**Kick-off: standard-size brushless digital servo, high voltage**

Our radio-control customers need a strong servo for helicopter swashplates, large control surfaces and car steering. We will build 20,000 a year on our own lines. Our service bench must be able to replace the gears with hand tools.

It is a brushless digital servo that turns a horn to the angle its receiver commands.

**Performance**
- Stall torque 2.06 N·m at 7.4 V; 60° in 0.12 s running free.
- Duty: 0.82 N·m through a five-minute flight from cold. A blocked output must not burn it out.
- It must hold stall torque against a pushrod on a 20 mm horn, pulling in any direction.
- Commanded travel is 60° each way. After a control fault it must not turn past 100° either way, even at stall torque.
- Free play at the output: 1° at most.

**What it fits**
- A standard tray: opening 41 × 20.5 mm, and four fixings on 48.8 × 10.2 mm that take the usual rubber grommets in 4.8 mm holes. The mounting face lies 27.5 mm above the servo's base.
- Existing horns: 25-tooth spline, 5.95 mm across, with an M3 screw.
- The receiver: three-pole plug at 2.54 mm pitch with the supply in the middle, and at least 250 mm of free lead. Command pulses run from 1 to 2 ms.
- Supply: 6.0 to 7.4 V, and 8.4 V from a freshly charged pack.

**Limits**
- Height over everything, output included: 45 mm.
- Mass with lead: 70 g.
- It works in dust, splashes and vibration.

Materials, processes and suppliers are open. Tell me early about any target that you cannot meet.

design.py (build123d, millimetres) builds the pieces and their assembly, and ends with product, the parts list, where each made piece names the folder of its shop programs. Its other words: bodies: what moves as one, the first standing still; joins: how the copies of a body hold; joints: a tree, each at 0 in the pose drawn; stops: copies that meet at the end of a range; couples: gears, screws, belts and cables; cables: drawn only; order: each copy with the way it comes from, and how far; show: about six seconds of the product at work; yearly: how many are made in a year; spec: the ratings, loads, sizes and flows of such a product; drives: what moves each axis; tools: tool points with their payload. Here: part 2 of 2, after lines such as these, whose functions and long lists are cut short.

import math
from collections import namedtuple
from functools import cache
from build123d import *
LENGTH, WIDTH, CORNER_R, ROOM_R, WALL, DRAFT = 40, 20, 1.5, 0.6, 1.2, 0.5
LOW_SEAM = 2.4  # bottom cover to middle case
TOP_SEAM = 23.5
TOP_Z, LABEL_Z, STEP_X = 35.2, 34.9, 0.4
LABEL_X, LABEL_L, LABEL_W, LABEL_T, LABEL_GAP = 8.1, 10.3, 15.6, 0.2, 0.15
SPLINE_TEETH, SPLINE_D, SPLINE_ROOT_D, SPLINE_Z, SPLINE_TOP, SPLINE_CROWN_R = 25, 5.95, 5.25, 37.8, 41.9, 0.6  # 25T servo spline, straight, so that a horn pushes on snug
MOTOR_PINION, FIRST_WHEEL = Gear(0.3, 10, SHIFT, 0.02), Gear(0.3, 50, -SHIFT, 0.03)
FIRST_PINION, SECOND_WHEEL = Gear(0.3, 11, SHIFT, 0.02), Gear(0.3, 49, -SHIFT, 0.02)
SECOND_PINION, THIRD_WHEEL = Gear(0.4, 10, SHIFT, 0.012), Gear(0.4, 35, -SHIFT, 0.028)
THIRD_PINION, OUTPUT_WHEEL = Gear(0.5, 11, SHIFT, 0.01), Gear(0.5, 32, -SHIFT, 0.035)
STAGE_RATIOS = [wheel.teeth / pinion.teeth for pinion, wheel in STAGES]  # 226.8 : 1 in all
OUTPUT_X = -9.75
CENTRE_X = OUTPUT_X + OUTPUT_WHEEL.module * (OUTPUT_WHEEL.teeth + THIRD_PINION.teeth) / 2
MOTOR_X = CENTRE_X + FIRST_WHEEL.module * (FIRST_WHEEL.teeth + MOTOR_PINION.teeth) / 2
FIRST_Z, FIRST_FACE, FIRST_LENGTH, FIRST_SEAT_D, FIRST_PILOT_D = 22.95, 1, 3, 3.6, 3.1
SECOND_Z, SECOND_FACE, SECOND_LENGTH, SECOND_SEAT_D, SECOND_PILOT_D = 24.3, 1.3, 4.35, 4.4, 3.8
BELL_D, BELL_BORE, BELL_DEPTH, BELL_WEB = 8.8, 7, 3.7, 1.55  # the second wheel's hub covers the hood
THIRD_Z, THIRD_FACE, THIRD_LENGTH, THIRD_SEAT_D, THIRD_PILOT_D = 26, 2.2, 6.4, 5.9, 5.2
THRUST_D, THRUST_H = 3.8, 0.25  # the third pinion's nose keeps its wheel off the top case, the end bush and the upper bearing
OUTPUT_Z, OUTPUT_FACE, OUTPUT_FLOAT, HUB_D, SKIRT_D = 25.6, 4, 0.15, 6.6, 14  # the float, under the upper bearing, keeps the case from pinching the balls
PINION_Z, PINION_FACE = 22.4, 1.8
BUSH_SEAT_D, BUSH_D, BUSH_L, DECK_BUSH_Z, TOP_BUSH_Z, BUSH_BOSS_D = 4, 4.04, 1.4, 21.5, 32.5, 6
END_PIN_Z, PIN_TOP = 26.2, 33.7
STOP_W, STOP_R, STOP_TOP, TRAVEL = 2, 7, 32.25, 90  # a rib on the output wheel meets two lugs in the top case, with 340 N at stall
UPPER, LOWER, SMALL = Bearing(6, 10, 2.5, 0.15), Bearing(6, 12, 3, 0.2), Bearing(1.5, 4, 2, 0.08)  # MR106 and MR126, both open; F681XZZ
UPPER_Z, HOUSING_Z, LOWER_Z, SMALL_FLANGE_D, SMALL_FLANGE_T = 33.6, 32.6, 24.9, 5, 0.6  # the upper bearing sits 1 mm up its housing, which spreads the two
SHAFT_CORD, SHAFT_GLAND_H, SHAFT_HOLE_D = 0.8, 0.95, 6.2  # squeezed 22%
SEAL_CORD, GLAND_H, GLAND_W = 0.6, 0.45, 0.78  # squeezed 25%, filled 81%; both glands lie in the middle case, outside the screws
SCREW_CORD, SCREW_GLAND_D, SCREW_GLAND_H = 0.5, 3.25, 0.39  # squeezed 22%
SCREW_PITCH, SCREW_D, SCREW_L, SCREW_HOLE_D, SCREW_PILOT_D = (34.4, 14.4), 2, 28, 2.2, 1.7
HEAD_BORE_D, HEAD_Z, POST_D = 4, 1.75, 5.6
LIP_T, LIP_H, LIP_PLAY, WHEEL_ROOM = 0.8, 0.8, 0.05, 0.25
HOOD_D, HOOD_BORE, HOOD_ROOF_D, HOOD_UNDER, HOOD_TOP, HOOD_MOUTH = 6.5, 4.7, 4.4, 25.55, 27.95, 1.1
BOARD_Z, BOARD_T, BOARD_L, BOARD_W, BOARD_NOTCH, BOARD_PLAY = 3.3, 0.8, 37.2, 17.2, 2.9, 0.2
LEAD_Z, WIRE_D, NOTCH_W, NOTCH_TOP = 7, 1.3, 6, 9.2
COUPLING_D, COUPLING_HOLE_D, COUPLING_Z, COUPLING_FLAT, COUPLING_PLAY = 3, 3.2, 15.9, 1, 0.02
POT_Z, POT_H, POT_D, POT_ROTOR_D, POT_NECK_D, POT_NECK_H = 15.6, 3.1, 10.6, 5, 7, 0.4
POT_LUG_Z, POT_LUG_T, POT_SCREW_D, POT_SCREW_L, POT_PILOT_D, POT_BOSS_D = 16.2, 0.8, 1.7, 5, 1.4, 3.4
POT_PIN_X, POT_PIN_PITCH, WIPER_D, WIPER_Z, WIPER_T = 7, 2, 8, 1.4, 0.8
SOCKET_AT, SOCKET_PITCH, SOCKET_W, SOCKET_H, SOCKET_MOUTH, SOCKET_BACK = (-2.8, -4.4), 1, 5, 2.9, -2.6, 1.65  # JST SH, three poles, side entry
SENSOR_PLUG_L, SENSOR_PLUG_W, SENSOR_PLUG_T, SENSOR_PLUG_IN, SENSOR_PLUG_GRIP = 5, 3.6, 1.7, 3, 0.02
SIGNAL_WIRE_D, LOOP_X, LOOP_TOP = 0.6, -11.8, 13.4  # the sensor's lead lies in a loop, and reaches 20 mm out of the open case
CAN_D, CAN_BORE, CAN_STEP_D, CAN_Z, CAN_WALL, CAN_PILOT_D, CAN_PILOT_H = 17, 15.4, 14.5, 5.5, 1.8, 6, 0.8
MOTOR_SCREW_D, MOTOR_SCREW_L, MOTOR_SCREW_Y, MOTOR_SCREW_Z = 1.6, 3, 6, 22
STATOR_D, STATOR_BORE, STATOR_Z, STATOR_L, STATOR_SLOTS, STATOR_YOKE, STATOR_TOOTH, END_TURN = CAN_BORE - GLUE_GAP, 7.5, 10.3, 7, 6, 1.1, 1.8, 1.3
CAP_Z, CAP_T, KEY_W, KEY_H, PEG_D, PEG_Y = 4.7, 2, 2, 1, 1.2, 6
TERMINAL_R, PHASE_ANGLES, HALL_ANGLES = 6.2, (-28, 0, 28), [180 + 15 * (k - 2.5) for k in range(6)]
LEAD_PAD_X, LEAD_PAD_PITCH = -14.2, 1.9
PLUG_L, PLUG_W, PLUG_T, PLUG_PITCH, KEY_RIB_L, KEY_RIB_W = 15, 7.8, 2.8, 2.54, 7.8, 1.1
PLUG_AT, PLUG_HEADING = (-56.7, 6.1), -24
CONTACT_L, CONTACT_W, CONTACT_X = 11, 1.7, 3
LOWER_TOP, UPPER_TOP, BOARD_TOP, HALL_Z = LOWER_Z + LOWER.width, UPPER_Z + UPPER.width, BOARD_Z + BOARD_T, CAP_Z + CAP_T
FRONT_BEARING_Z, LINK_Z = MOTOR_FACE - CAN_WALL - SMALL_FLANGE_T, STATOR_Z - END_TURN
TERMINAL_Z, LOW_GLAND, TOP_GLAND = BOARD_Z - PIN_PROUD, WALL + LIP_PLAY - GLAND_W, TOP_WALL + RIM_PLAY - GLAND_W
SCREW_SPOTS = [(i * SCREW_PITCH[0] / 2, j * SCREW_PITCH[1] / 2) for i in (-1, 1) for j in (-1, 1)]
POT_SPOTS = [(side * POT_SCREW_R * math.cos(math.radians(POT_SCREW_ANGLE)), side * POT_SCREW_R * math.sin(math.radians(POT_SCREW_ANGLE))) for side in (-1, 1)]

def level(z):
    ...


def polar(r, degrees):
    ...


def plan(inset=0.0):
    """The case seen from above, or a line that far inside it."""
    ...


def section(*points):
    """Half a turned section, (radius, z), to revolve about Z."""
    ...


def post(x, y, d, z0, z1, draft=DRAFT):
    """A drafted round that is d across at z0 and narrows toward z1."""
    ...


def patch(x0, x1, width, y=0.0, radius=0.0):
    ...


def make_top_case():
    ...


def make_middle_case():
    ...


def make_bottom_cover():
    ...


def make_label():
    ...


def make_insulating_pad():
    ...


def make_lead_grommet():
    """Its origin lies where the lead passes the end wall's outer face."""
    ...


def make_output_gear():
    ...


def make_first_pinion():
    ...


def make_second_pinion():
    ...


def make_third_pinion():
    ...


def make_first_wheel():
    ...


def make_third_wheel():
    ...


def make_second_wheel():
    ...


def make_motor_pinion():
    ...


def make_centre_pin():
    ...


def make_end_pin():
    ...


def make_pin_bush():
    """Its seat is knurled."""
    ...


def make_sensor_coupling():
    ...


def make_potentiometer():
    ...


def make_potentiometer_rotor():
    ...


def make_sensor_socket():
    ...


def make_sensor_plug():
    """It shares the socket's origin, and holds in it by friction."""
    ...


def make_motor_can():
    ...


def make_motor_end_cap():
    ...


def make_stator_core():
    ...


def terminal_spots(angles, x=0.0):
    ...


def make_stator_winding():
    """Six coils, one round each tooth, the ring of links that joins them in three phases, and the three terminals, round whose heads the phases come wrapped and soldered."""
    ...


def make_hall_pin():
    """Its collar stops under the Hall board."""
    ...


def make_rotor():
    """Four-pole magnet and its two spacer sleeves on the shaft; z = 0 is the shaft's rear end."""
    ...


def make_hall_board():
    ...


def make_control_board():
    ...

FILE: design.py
# ================================================================ standard parts
def bearing_ring(size, outer, flange=False):
    race = size.bore / 2 + (size.outer - size.bore) * 0.13
    with BuildPart() as ring:
        with BuildSketch():
            Circle(size.outer / 2 if outer else race)
            Circle(race + 0.03 if outer else size.bore / 2, mode=Mode.SUBTRACT)
        extrude(amount=size.width)
        chamfer(ring.edges().filter_by(GeomType.CIRCLE).group_by(SortBy.RADIUS)[-1 if outer else 0], size.chamfer)
        if flange:
            revolve(section((size.outer / 2 - 0.1, 0), (SMALL_FLANGE_D / 2, 0), (SMALL_FLANGE_D / 2, SMALL_FLANGE_T), (size.outer / 2 - 0.1, SMALL_FLANGE_T)), Axis.Z)
        if outer:
            land = size.outer / 2 - (size.outer - size.bore) * 0.11
            add([post(0, 0, 2 * land, z, z + 0.1, 0) for z in (0, size.width - 0.1)], mode=Mode.SUBTRACT)
    return ring.part


@cache
def make_upper_bearing_inner():
    return bearing_ring(UPPER, False)


@cache
def make_upper_bearing_outer():
    return bearing_ring(UPPER, True)


@cache
def make_lower_bearing_inner():
    return bearing_ring(LOWER, False)


@cache
def make_lower_bearing_outer():
    return bearing_ring(LOWER, True)


@cache
def make_motor_bearing_inner():
    return bearing_ring(SMALL, False)


@cache
def make_motor_bearing_outer():
    return bearing_ring(SMALL, True, flange=True)


def pan_screw(d, length, head_d, head_h, point):
    with BuildPart() as screw:
        revolve(section((0, -length), (d / 2 - min(point, 0.4 * d), -length), (d / 2, point - length), (d / 2, 0), (head_d / 2, 0), (head_d / 2, head_h), (0, head_h)), Axis.Z)
        fillet(screw.edges().group_by(Axis.Z)[-1], head_h / 2)
        with BuildSketch(Plane.XZ) as wing:
            Polygon((-0.55 * d, head_h), (-0.15 * d, 0.3 * head_h), (0.15 * d, 0.3 * head_h), (0.55 * d, head_h), align=None)
        recess = extrude(wing.sketch, 0.11 * d, both=True, mode=Mode.SUBTRACT)
        add(recess.rotate(Axis.Z, 90), mode=Mode.SUBTRACT)
    return screw.part


@cache
def make_case_screw():
    return pan_screw(SCREW_D, SCREW_L, 3.8, 1.66, 1.6)


@cache
def make_motor_screw():
    return pan_screw(MOTOR_SCREW_D, MOTOR_SCREW_L, 3.2, 1.3, 0.2)


@cache
def make_sensor_screw():
    return pan_screw(POT_SCREW_D, POT_SCREW_L, 3.2, 1.41, 1.36)


def o_ring(bore, cord):
    with BuildPart() as ring:
        Torus((bore + cord) / 2, cord / 2)
    return ring.part


@cache
def make_output_o_ring():
    return o_ring(UPPER.bore, SHAFT_CORD)


@cache
def make_screw_o_ring():
    return o_ring(SCREW_D, SCREW_CORD)


@cache
def make_case_seal():
    """A thin O-ring, as it lies stretched in its gland."""
    path = plan(WALL + LIP_PLAY - SEAL_CORD / 2).wire()
    with BuildPart() as seal:
        with BuildSketch(Plane(path @ 0, z_dir=path % 0)):
            Circle(SEAL_CORD / 2)
        sweep(path=path)
    return seal.part


@cache
def make_plug_housing():
    """The lead enters at x = 0; the key rib runs beside the signal contact."""
    with BuildPart() as plug:
        Box(PLUG_L, PLUG_W, PLUG_T, align=(Align.MIN, Align.CENTER, Align.MIN))
        chamfer(plug.edges().filter_by(Axis.X), 0.25)
        with BuildSketch(level(0.25)):
            edge = -PLUG_W / 2
            Polygon((PLUG_L - KEY_RIB_L - 1, edge), (PLUG_L - KEY_RIB_L - 0.4, edge - KEY_RIB_W), (PLUG_L - 1.4, edge - KEY_RIB_W), (PLUG_L - 0.6, edge), align=None)
        extrude(amount=0.9)
        with BuildSketch(level(0.25)):
            add([patch(-0.4, 1.4, 2.6, edge - 0.9, 0.4), patch(-0.6, 1, 1, -edge - 0.4, 0.3)])  # finger grips
        extrude(amount=PLUG_T - 0.5)
        with Locations(*[(0, k * PLUG_PITCH, PLUG_T / 2) for k in (-1, 0, 1)]):
            Box(2 * (CONTACT_X + CONTACT_L), CONTACT_W, CONTACT_W, mode=Mode.SUBTRACT)
            Box(2 * PLUG_L, 1, 1, mode=Mode.SUBTRACT)
        with Locations(*[(PLUG_L - 5, k * PLUG_PITCH, 0) for k in (-1, 0, 1)]):
            Box(3, 1.3, PLUG_T, mode=Mode.SUBTRACT)  # windows for the contacts' lances
    return plug.part


@cache
def make_plug_contact():
    with BuildPart() as contact:
        Box(CONTACT_L, CONTACT_W, CONTACT_W, align=(Align.MIN, Align.CENTER, Align.CENTER))
        with Locations((CONTACT_L, 0, 0)):
            Box(CONTACT_L, 0.7, 0.7, mode=Mode.SUBTRACT)
    return contact.part


# ================================================================ places
def meshed(angle, gear, mate, toward):
    """How far a gear's mate is turned, when it lies in that direction and their teeth interleave."""
    return toward + 180 + 180 / mate.teeth - (angle - toward) * gear.teeth / mate.teeth


THIRD_TURN = meshed(0, OUTPUT_WHEEL, THIRD_PINION, 0)
SECOND_TURN = meshed(THIRD_TURN, THIRD_WHEEL, SECOND_PINION, 0)
FIRST_TURN = meshed(SECOND_TURN, SECOND_WHEEL, FIRST_PINION, 180)
ROTOR_TURN = meshed(FIRST_TURN, FIRST_WHEEL, MOTOR_PINION, 0)
FLIP = Rotation(180, 0, 0)
PLUG, SOCKET = Location((*PLUG_AT, 0), (0, 0, PLUG_HEADING)), Location((*SOCKET_AT, BOARD_TOP))


def at(x, z, turn=0.0, y=0.0):
    return Location((x, y, z), (0, 0, turn))


if __name__ == "__main__":
    assembly = Compound(children=[
        at(0, 0) * make_middle_case(),  # Middle case-1
        at(0, 0) * make_top_case(),  # Top case-1
        at(0, 0) * make_bottom_cover(),  # Bottom cover-1
        at(LABEL_X, LABEL_Z - LABEL_T) * make_label(),  # Label-1
        at(0, WALL) * make_insulating_pad(),  # Insulating pad-1
        at(-LENGTH / 2, LEAD_Z) * make_lead_grommet(),  # Lead grommet-1
        *[at(0, z) * make_case_seal() for z in (TOP_SEAM - GLAND_H / 2, LOW_SEAM + GLAND_H / 2)],  # Case seal
        *[at(x, HEAD_Z, y=y) * FLIP * make_case_screw() for x, y in SCREW_SPOTS],  # Case screw
        *[at(x, HEAD_Z + SCREW_GLAND_H / 2, y=y) * make_screw_o_ring() for x, y in SCREW_SPOTS],  # Screw O-ring
        at(OUTPUT_X, OUTPUT_Z) * make_output_gear(),  # Output gear-1
        at(OUTPUT_X, UPPER_Z) * make_upper_bearing_inner(),  # Upper bearing inner ring-1
        at(OUTPUT_X, UPPER_Z) * make_upper_bearing_outer(),  # Upper bearing outer ring-1
        at(OUTPUT_X, LOWER_Z) * make_lower_bearing_inner(),  # Lower bearing inner ring-1
        at(OUTPUT_X, LOWER_Z) * make_lower_bearing_outer(),  # Lower bearing outer ring-1
        at(OUTPUT_X, UPPER_TOP + SHAFT_GLAND_H / 2) * make_output_o_ring(),  # Output O-ring-1
        at(CENTRE_X, THIRD_Z + THIRD_LENGTH, THIRD_TURN) * FLIP * make_third_pinion(),  # Third pinion-1
        at(CENTRE_X, THIRD_Z + THIRD_LENGTH - THRUST_H - THIRD_FACE, THIRD_TURN) * make_third_wheel(),  # Third wheel-1
        at(MOTOR_X, SECOND_Z + BELL_DEPTH, SECOND_TURN) * make_second_pinion(),  # Second pinion-1
        at(MOTOR_X, SECOND_Z, SECOND_TURN) * make_second_wheel(),  # Second wheel-1
        at(CENTRE_X, FIRST_Z, FIRST_TURN) * make_first_pinion(),  # First pinion-1
        at(CENTRE_X, FIRST_Z, FIRST_TURN) * make_first_wheel(),  # First wheel-1
        at(CENTRE_X, DECK_BUSH_Z) * make_centre_pin(),  # Centre pin-1
        at(MOTOR_X, END_PIN_Z) * make_end_pin(),  # End pin-1
        at(CENTRE_X, DECK_BUSH_Z) * make_pin_bush(),  # Pin bush-1
        *[at(x, TOP_BUSH_Z + BUSH_L) * FLIP * make_pin_bush() for x in (CENTRE_X, MOTOR_X)],  # Pin bush
        at(MOTOR_X, PINION_Z, ROTOR_TURN) * make_motor_pinion(),  # Motor pinion-1
        at(MOTOR_X, CAP_Z, ROTOR_TURN) * make_rotor(),  # Rotor-1
        at(MOTOR_X, CAN_Z) * make_motor_can(),  # Motor can-1
        at(MOTOR_X, STATOR_Z) * make_stator_core(),  # Stator core-1
        at(MOTOR_X, STATOR_Z) * make_stator_winding(),  # Stator winding-1
        at(MOTOR_X, CAP_Z) * make_motor_end_cap(),  # Motor end cap-1
        at(MOTOR_X, HALL_Z) * make_hall_board(),  # Hall board-1
        *[at(x, TERMINAL_Z, y=y) * make_hall_pin() for x, y in terminal_spots(HALL_ANGLES, MOTOR_X)],  # Hall pin
        *[place * make_motor_bearing_outer() for place in (at(MOTOR_X, FRONT_BEARING_Z), at(MOTOR_X, HALL_Z) * FLIP)],  # Motor bearing outer ring
        *[place * make_motor_bearing_inner() for place in (at(MOTOR_X, FRONT_BEARING_Z), at(MOTOR_X, HALL_Z) * FLIP)],  # Motor bearing inner ring
        *[at(MOTOR_X, MOTOR_SCREW_Z, y=side * MOTOR_SCREW_Y) * make_motor_screw() for side in (-1, 1)],  # Motor screw
        at(OUTPUT_X, COUPLING_Z) * make_sensor_coupling(),  # Sensor coupling-1
        at(OUTPUT_X, POT_Z) * make_potentiometer(),  # Potentiometer-1
        at(OUTPUT_X, POT_Z) * make_potentiometer_rotor(),  # Potentiometer rotor-1
        *[at(OUTPUT_X + x, POT_LUG_Z, y=y) * FLIP * make_sensor_screw() for x, y in POT_SPOTS],  # Sensor screw
        at(0, BOARD_Z) * make_control_board(),  # Control board-1
        SOCKET * make_sensor_socket(),  # Sensor socket-1
        SOCKET * make_sensor_plug(),  # Sensor plug-1
        PLUG * make_plug_housing(),  # Plug housing-1
        *[PLUG * at(CONTACT_X, PLUG_T / 2, y=k * PLUG_PITCH) * make_plug_contact() for k in (-1, 0, 1)],  # Plug contact
    ])


# ================================================================ wiring
# The ribbon's middle core from the grommet to the plug: x, y, z, and how far the ribbon is rolled from lying flat.
LEAD_WAY = [(-23.4, 0, LEAD_Z, 0), (-26.8, -1.9, 6.5, 10), (-30.3, -6.3, 5.8, 25), (-34.3, -10.2, 5.9, 35), (-38.6, -16.7, 6.6, 55), (-40.6, -24.6, 6.4, 70), (-41.8, -34.5, 4.8, 90),
            (-37.5, -44, 2.8, 100), (-26, -49.8, 2, 110), (-10, -51.3, 2, 110), (5.5, -46.6, 2, 100), (12.4, -35.7, 2, 95), (9, -20.3, 2, 80), (-1.8, -12.2, 1.9, 65), (-14.2, -11.8, 1.8, 55),
            (-27.4, -16.7, 1.7, 50), (-42.2, -22.9, 1.7, 50), (-56.3, -28.4, 1.8, 55), (-73, -31, 2, 75), (-84.5, -22.5, 2, 90), (-83.5, -8.3, 2, 100), (-77.5, 4.5, 2.4, 100), (-68.2, 9.8, 2.2, 60)]
CORES = [(-1, "black"), (0, "#d8452f"), (1, "white")]  # ground, supply, signal


def lead_core(side):
    """One core of the lead, from its hole in the board to its contact in the plug."""
    plug_way = Vector(*polar(1, PLUG_HEADING))
    into_plug = [(PLUG * Location((x, -side * pitch, PLUG_T / 2))).position for x, pitch in ((-5, 1.6), (-0.3, PLUG_PITCH), (CONTACT_X, PLUG_PITCH))]
    middle = [Vector(-LENGTH / 2, 0, LEAD_Z), *(Vector(row[:3]) for row in LEAD_WAY), (PLUG * Location((-5, 0, PLUG_T / 2))).position]
    way = [((LEAD_PAD_X, side * LEAD_PAD_PITCH, BOARD_TOP), (-0.33, 0, 0.94)), ((2.1 - LENGTH / 2, side * WIRE_D, LEAD_Z), (-1, 0, 0))]
    for k, row in enumerate(LEAD_WAY):
        ahead = Vector(-1, 0, 0) if k == 0 else ((middle[k + 2] - middle[k + 1]).normalized() + (middle[k + 1] - middle[k]).normalized()).normalized()
        across, up = polar(side * WIRE_D, row[3])
        way.append((middle[k + 1] + Vector(ahead.Y, -ahead.X).normalized() * across + Vector(0, 0, up), ahead))
    way += [(point, plug_way) for point in into_plug]
    return [["case", [round(v, 2) for v in point], [round(v, 2) for v in ahead]] for point, ahead in way]


def sensor_wire(side):
    """From a tag of the potentiometer, round the service loop beside the capacitor, into the plug."""
    tag_x, y, low = OUTPUT_X + POT_PIN_X, SOCKET_AT[1] + side * SOCKET_PITCH, BOARD_TOP + SOCKET_H / 2
    radius, tag_y = (LOOP_TOP - low) / 2, side * POT_PIN_PITCH
    way = [((tag_x, tag_y, POT_Z + 0.3), (0, 0, -1)), ((tag_x - 2.2, tag_y - 0.8, LOOP_TOP), (-0.85, -0.5, 0)), ((LOOP_X, y, LOOP_TOP), (-1, 0, 0)),
           ((LOOP_X - radius, y, low + radius), (0, 0, -1)), ((LOOP_X, y, low), (1, 0, 0)), ((SOCKET_AT[0] + SOCKET_MOUTH + SENSOR_PLUG_IN - SENSOR_PLUG_L, y, low), (1, 0, 0))]
    return [["case", [round(v, 2) for v in point], list(ahead)] for point, ahead in way]


def wire(d, colour, through):
    return {"d": d, "finish": colour + " plastic", "through": through}


def put(*copies, way=(0, 0, 1), travel=20):
    return {"put": list(copies), "from": list(way), "travel": travel}


def copies(name, count):
    return [f"{name}-{k + 1}" for k in range(count)]


def made(folder, material, finish):
    return {"folder": folder, "material": material, "finish": finish}


BELOW = (0, 0, -1)
CASE_BLACK, CASE_RESIN, GEAR_STEEL = "#3b3d3e plastic", "PA6-GF30", "case-hardening steel 16MnCr5"
MOTOR_KIT = "frameless brushless motor, stator 15.4 x 7, 6 slots, 4 poles, 7.4 V, 2650 rpm/V, 2.0 ohm, class F, with terminal pins"
POTENTIOMETER = "hollow-shaft servo potentiometer 5 kohm, 210 deg"
PLUG_KIT = "keyed 3-pole servo plug, 2.54 pitch, with crimp contacts"
STALL, SPEED, HORN_R = 2.06, 60 / 0.12, 20  # N m and degrees a second at 7.4 V; a usual horn

product = {
    "name": "Brushless digital servo, standard size, high voltage",
    "yearly": 20000,
    "pieces": {
        "Top case": made("top_case", CASE_RESIN, CASE_BLACK),
        "Middle case": made("middle_case", CASE_RESIN, CASE_BLACK),
        "Bottom cover": made("bottom_cover", CASE_RESIN, CASE_BLACK),
        "Label": made("label", "PET", "#39425e plastic"),
        "Insulating pad": made("insulating_pad", "foam", "black foam"),
        "Lead grommet": made("lead_grommet", "rubber NBR", "black rubber"),
        "Output gear": made("output_gear", GEAR_STEEL, "nickel"),
        "Third pinion": made("third_pinion", GEAR_STEEL, "steel"),
        "Third wheel": made("third_wheel", GEAR_STEEL, "steel"),
        "Second pinion": made("second_pinion", GEAR_STEEL, "steel"),
        "Second wheel": made("second_wheel", GEAR_STEEL, "steel"),
        "First pinion": made("first_pinion", GEAR_STEEL, "steel"),
        "First wheel": made("first_wheel", "aluminium 7075-T6", "aluminium"),
        "Motor pinion": made("motor_pinion", "brass C360", "brass"),
        "Centre pin": made("centre_pin", "bearing steel 100Cr6", "steel"),
        "End pin": made("end_pin", "bearing steel 100Cr6", "steel"),
        "Pin bush": made("pin_bush", "brass C360", "brass"),
        "Sensor coupling": made("sensor_coupling", "acetal (POM)", "black plastic"),
        "Motor can": made("motor_can", "free-cutting steel 11SMnPb30", "nickel"),
        "Motor end cap": made("motor_end_cap", "PBT-GF30", "black plastic"),
        "Hall board": made("hall_board", "FR4", "green plastic"),
        "Control board": made("control_board", "FR4", "green plastic"),
        "Stator core": {"bought": MOTOR_KIT, "material": "steel", "finish": "steel", "grams": 4.5},
        "Stator winding": {"bought": MOTOR_KIT, "material": "copper", "finish": "copper", "grams": 2.5},
        "Rotor": {"bought": MOTOR_KIT, "material": "steel", "finish": "nickel", "grams": 2.7},
        "Motor bearing outer ring": {"bought": "flanged ball bearing F681XZZ 1.5 x 4 x 2", "material": "steel", "finish": "steel", "grams": 0.13},
        "Motor bearing inner ring": {"bought": "flanged ball bearing F681XZZ 1.5 x 4 x 2", "material": "steel", "finish": "steel", "grams": 0.03},
        "Upper bearing outer ring": {"bought": "ball bearing MR106 6 x 10 x 2.5", "material": "steel", "finish": "steel", "grams": 0.4},
        "Upper bearing inner ring": {"bought": "ball bearing MR106 6 x 10 x 2.5", "material": "steel", "finish": "steel", "grams": 0.2},
        "Lower bearing outer ring": {"bought": "ball bearing MR126 6 x 12 x 3, clearance MC5", "material": "steel", "finish": "steel", "grams": 0.9},
        "Lower bearing inner ring": {"bought": "ball bearing MR126 6 x 12 x 3, clearance MC5", "material": "steel", "finish": "steel", "grams": 0.35},
        "Potentiometer": {"bought": POTENTIOMETER, "material": "PBT", "finish": "#2a4f3a plastic", "grams": 1.1},
        "Potentiometer rotor": {"bought": POTENTIOMETER, "material": "acetal", "finish": "white plastic", "grams": 0.1},
        "Hall pin": {"bought": "tinned PCB pin with collar, 0.5 x 5.2", "material": "brass", "finish": "tin", "grams": 0.01},
        "Sensor socket": {"bought": "keyed 3-pole socket JST SM03B-SRSS-TB, 1 A", "material": "PA6", "finish": "white plastic", "grams": 0.08},
        "Sensor plug": {"bought": "keyed 3-pole plug JST SHR-03V-S with crimp contacts, 1 A", "material": "PBT", "finish": "white plastic", "grams": 0.04},
        "Case screw": {"bought": "TAPPING 2x28"},
        "Sensor screw": {"bought": "TAPPING 1.7x5"},
        "Motor screw": {"bought": "ISO7045 M1.6x3"},
        "Output O-ring": {"bought": "ORING 6x0.8", "material": "rubber NBR"},
        "Screw O-ring": {"bought": "ORING 2x0.5", "material": "rubber NBR"},
        "Case seal": {"bought": "NBR O-ring 34 x 0.6, 50 Shore A, cord within 0.05", "material": "rubber NBR", "finish": "black rubber", "grams": 0.04},
        "Plug housing": {"bought": PLUG_KIT, "material": "PA6", "finish": "#26262e plastic", "grams": 0.3},
        "Plug contact": {"bought": PLUG_KIT, "material": "brass", "finish": "gold", "grams": 0.08},
    },
    "bodies": {
        "case": ["Middle case-1"],
        "output": ["Output gear-1", "Upper bearing inner ring-1", "Lower bearing outer ring-1", "Sensor coupling-1", "Potentiometer rotor-1"],
        "third gear": ["Third pinion-1", "Third wheel-1"],
        "second gear": ["Second pinion-1", "Second wheel-1"],
        "first gear": ["First pinion-1", "First wheel-1"],
        "rotor": ["Rotor-1", "Motor pinion-1", *copies("Motor bearing inner ring", 2)],
    },
    # The motor screws are set with thread locker, and the coupling is pushed home on its crush ribs; neither is listed
    "joins": [
        ["Label-1", "Top case-1", "glue"],
        ["Insulating pad-1", "Bottom cover-1", "glue"],
        ["Pin bush-1", "Middle case-1", "press"],
        ["Pin bush-2", "Top case-1", "press"],
        ["Pin bush-3", "Top case-1", "press"],
        ["Upper bearing outer ring-1", "Top case-1", "press"],
        ["Lower bearing outer ring-1", "Output gear-1", "press"],
        *[[f"{gear} pinion-1", f"{gear} wheel-1", "press"] for gear in ("First", "Second", "Third")],
        ["Motor pinion-1", "Rotor-1", "press"],
        ["Motor bearing outer ring-1", "Motor can-1", "glue"],
        ["Motor bearing outer ring-2", "Motor end cap-1", "press"],
        ["Stator core-1", "Motor can-1", "glue"],  # in a jig that clocks its teeth to the key notch
        ["Motor end cap-1", "Motor can-1", "glue"],
        ["Hall board-1", "Motor end cap-1", "glue"],
        *[[pin, "Hall board-1", "solder"] for pin in copies("Hall pin", 6)],
        *[[pin, "Control board-1", "solder"] for pin in ("Stator winding-1", *copies("Hall pin", 6), "Sensor socket-1")],
        ["Sensor plug-1", "Sensor socket-1", "press"],
    ],
    "joints": [
        {"name": "output", "type": "hinge", "on": "case", "moves": "output", "at": [OUTPUT_X, 0, UPPER_Z], "axis": [0, 0, 1], "range": [-TRAVEL, TRAVEL]},  # the controller uses 60 each way
        {"name": "third gear", "type": "hinge", "on": "case", "moves": "third gear", "at": [CENTRE_X, 0, THIRD_Z + THIRD_LENGTH / 2], "axis": [0, 0, 1]},
        {"name": "second gear", "type": "hinge", "on": "case", "moves": "second gear", "at": [MOTOR_X, 0, HOOD_TOP + SECOND_LENGTH / 2], "axis": [0, 0, 1]},
        {"name": "first gear", "type": "hinge", "on": "case", "moves": "first gear", "at": [CENTRE_X, 0, FIRST_Z + FIRST_LENGTH / 2], "axis": [0, 0, 1]},
        {"name": "rotor", "type": "hinge", "on": "case", "moves": "rotor", "at": [MOTOR_X, 0, STATOR_Z + STATOR_L / 2], "axis": [0, 0, 1]},
    ],
    "stops": [{"joint": "output", "at": end, "between": ["Output gear-1", "Top case-1"]} for end in (-TRAVEL, TRAVEL)],
    "couples": [
        {"follows": "third gear", "drive": "output", "ratio": -STAGE_RATIOS[0], "between": ["Third pinion-1", "Output gear-1"]},
        {"follows": "second gear", "drive": "third gear", "ratio": -STAGE_RATIOS[1], "between": ["Second pinion-1", "Third wheel-1"]},
        {"follows": "first gear", "drive": "second gear", "ratio": -STAGE_RATIOS[2], "between": ["First pinion-1", "Second wheel-1"]},
        {"follows": "rotor", "drive": "first gear", "ratio": -STAGE_RATIOS[3], "between": ["Motor pinion-1", "First wheel-1"]},
    ],
    # Stalled: 7.4 V / 2.08 ohm with lead, bridge and shunt = 3.56 A; x 3.6 mN m/A x 226.8 x 0.71 = 2.06 N m.
    # Running free: 7.15 V x 2650 = 18,950 rpm; / 226.8 = 60 degrees in 0.12 s.
    # The rating is for short-time duty, as a model's flight is: about 5 minutes from cold. Without end the sealed case sheds the heat of 0.65 N m,
    # and the controller turns the current down to that when the winding's thermistor reads hot or the output stays blocked
    "drives": [{"joint": "output", "by": ["Stator core-1", "Rotor-1"], "rated": round(0.4 * STALL, 2), "peak": STALL, "speed": SPEED, "brake": False}],
    # The rated load is no weight on the spline but a pushrod's 41 N across a 20 mm horn
    "tools": [{"on": "Output gear-1", "at": [OUTPUT_X, 0, SPLINE_TOP], "payload_kg": 4.2}],
    # Rails: BATT, 6.0 to 7.4 V (8.4 V at most), 3.6 A stalled, from the receiver through the lead's red and black cores to J1;
    #        +5V, 20 mA, from regulator U1 on the control board, for the microcontroller, the potentiometer and the Hall sensors.
    # Command: the lead's white core to J1.1, filtered into microcontroller U2.
    # Motor: three P/N half bridges Q1 to Q6, J4, and the stator's three terminals; the current returns through shunt R6.
    # Hall sensors and thermistor: six pins from the Hall board to J3. Potentiometer: three wires to the keyed plug in J2.
    # There is no brake and no stop button: cutting the supply takes the torque off.
    "cables": [
        *[wire(WIRE_D, colour, lead_core(side)) for side, colour in CORES],
        *[wire(SIGNAL_WIRE_D, colour, sensor_wire(side)) for side, colour in zip((-1, 0, 1), ("black", "white", "red"))],
    ],
    # The lead passes its grommet and is soldered to the loose board, and the sensor's plug goes in, while the board is still outside the case.
    # The board then slides over the motor's nine terminals, which are soldered on its open underside; for service, motor and board come out together.
    # The can is bedded in heat-conducting paste, and the train is greased before the top goes on; these are no steps of their own
    "order": [
        {"group": "hall board", "steps": [put("Hall board-1"), put(*copies("Hall pin", 6), way=BELOW)]},
        {"group": "motor end", "steps": [put("Motor end cap-1"), put("Motor bearing outer ring-2", "Motor bearing inner ring-2"), put("@hall board")]},
        {"group": "motor", "steps": [
            put("Motor can-1"),
            put("Motor bearing outer ring-1", "Motor bearing inner ring-1", way=BELOW),
            put("Stator core-1", "Stator winding-1", way=BELOW),
            put("Rotor-1", way=BELOW, travel=25),
            put("@motor end", way=BELOW),
            put("Motor pinion-1")]},
        *[{"group": f"{gear.lower()} gear", "steps": [put(f"{gear} wheel-1"), put(f"{gear} pinion-1")]} for gear in ("First", "Second")],
        {"group": "third gear", "steps": [put("Third wheel-1"), put("Third pinion-1", way=BELOW)]},
        {"group": "output gear", "steps": [put("Output gear-1"), put("Lower bearing outer ring-1", "Lower bearing inner ring-1", way=BELOW)]},
        {"group": "top", "steps": [put("Top case-1"), put("Pin bush-2", "Pin bush-3", way=BELOW), put("Output O-ring-1", way=BELOW), put("Upper bearing outer ring-1", "Upper bearing inner ring-1", way=BELOW)]},
        {"group": "bottom", "steps": [put("Bottom cover-1"), put("Insulating pad-1"), put("Case seal-2"), put(*copies("Screw O-ring", 4), way=BELOW)]},
        {"group": "board", "steps": [put("Control board-1"), put("Sensor socket-1"), put("Sensor plug-1", way=(-1, 0, 0), travel=5), put("Lead grommet-1")]},
        put("Middle case-1"),
        put("Pin bush-1"),
        put("@motor", way=BELOW, travel=25),
        put(*copies("Motor screw", 2)),
        put("Sensor coupling-1", way=BELOW, travel=30),
        put("Potentiometer-1", "Potentiometer rotor-1", way=BELOW),
        put(*copies("Sensor screw", 2), way=BELOW),
        put("@board", way=BELOW),
        put("Plug housing-1", *copies("Plug contact", 3)),
        {"put": ["@first gear"], "path": [[0, 0, 1.5], [0, -7, 0], [0, 0, 10]]},  # slid under the hood, then lowered into mesh
        put("Centre pin-1", "End pin-1"),
        put("@second gear"),
        put("@output gear"),
        put("@third gear"),
        put("Case seal-1"),
        put("@top"),
        put("@bottom", way=BELOW),
        put(*copies("Case screw", 4), way=BELOW, travel=32),
        put("Label-1"),
    ],
    "show": [
        {"move": {"output": 60}, "seconds": 1},
        {"move": {"output": -60}, "seconds": 1.6},
        {"move": {"output": 30}, "seconds": 1},
        {"move": {"output": -15}, "seconds": 0.6},
        {"move": {"output": 60}, "seconds": 1},
        {"move": {"output": 0}, "seconds": 0.8},
    ],
    # The 60 g include about 4 g of cable
    "spec": {"grams": 60, "volts": 7.4, "watts": 26, "mates": [["Output gear-1", "M3"]],
             "loads": [{"joint": "output", "newton_metres": STALL}, {"on": "Output gear-1", "newtons": round(STALL * 1000 / HORN_R), "way": [0, 1, 0], "at": [OUTPUT_X, 0, (SPLINE_Z + SPLINE_TOP) / 2]}]},
}
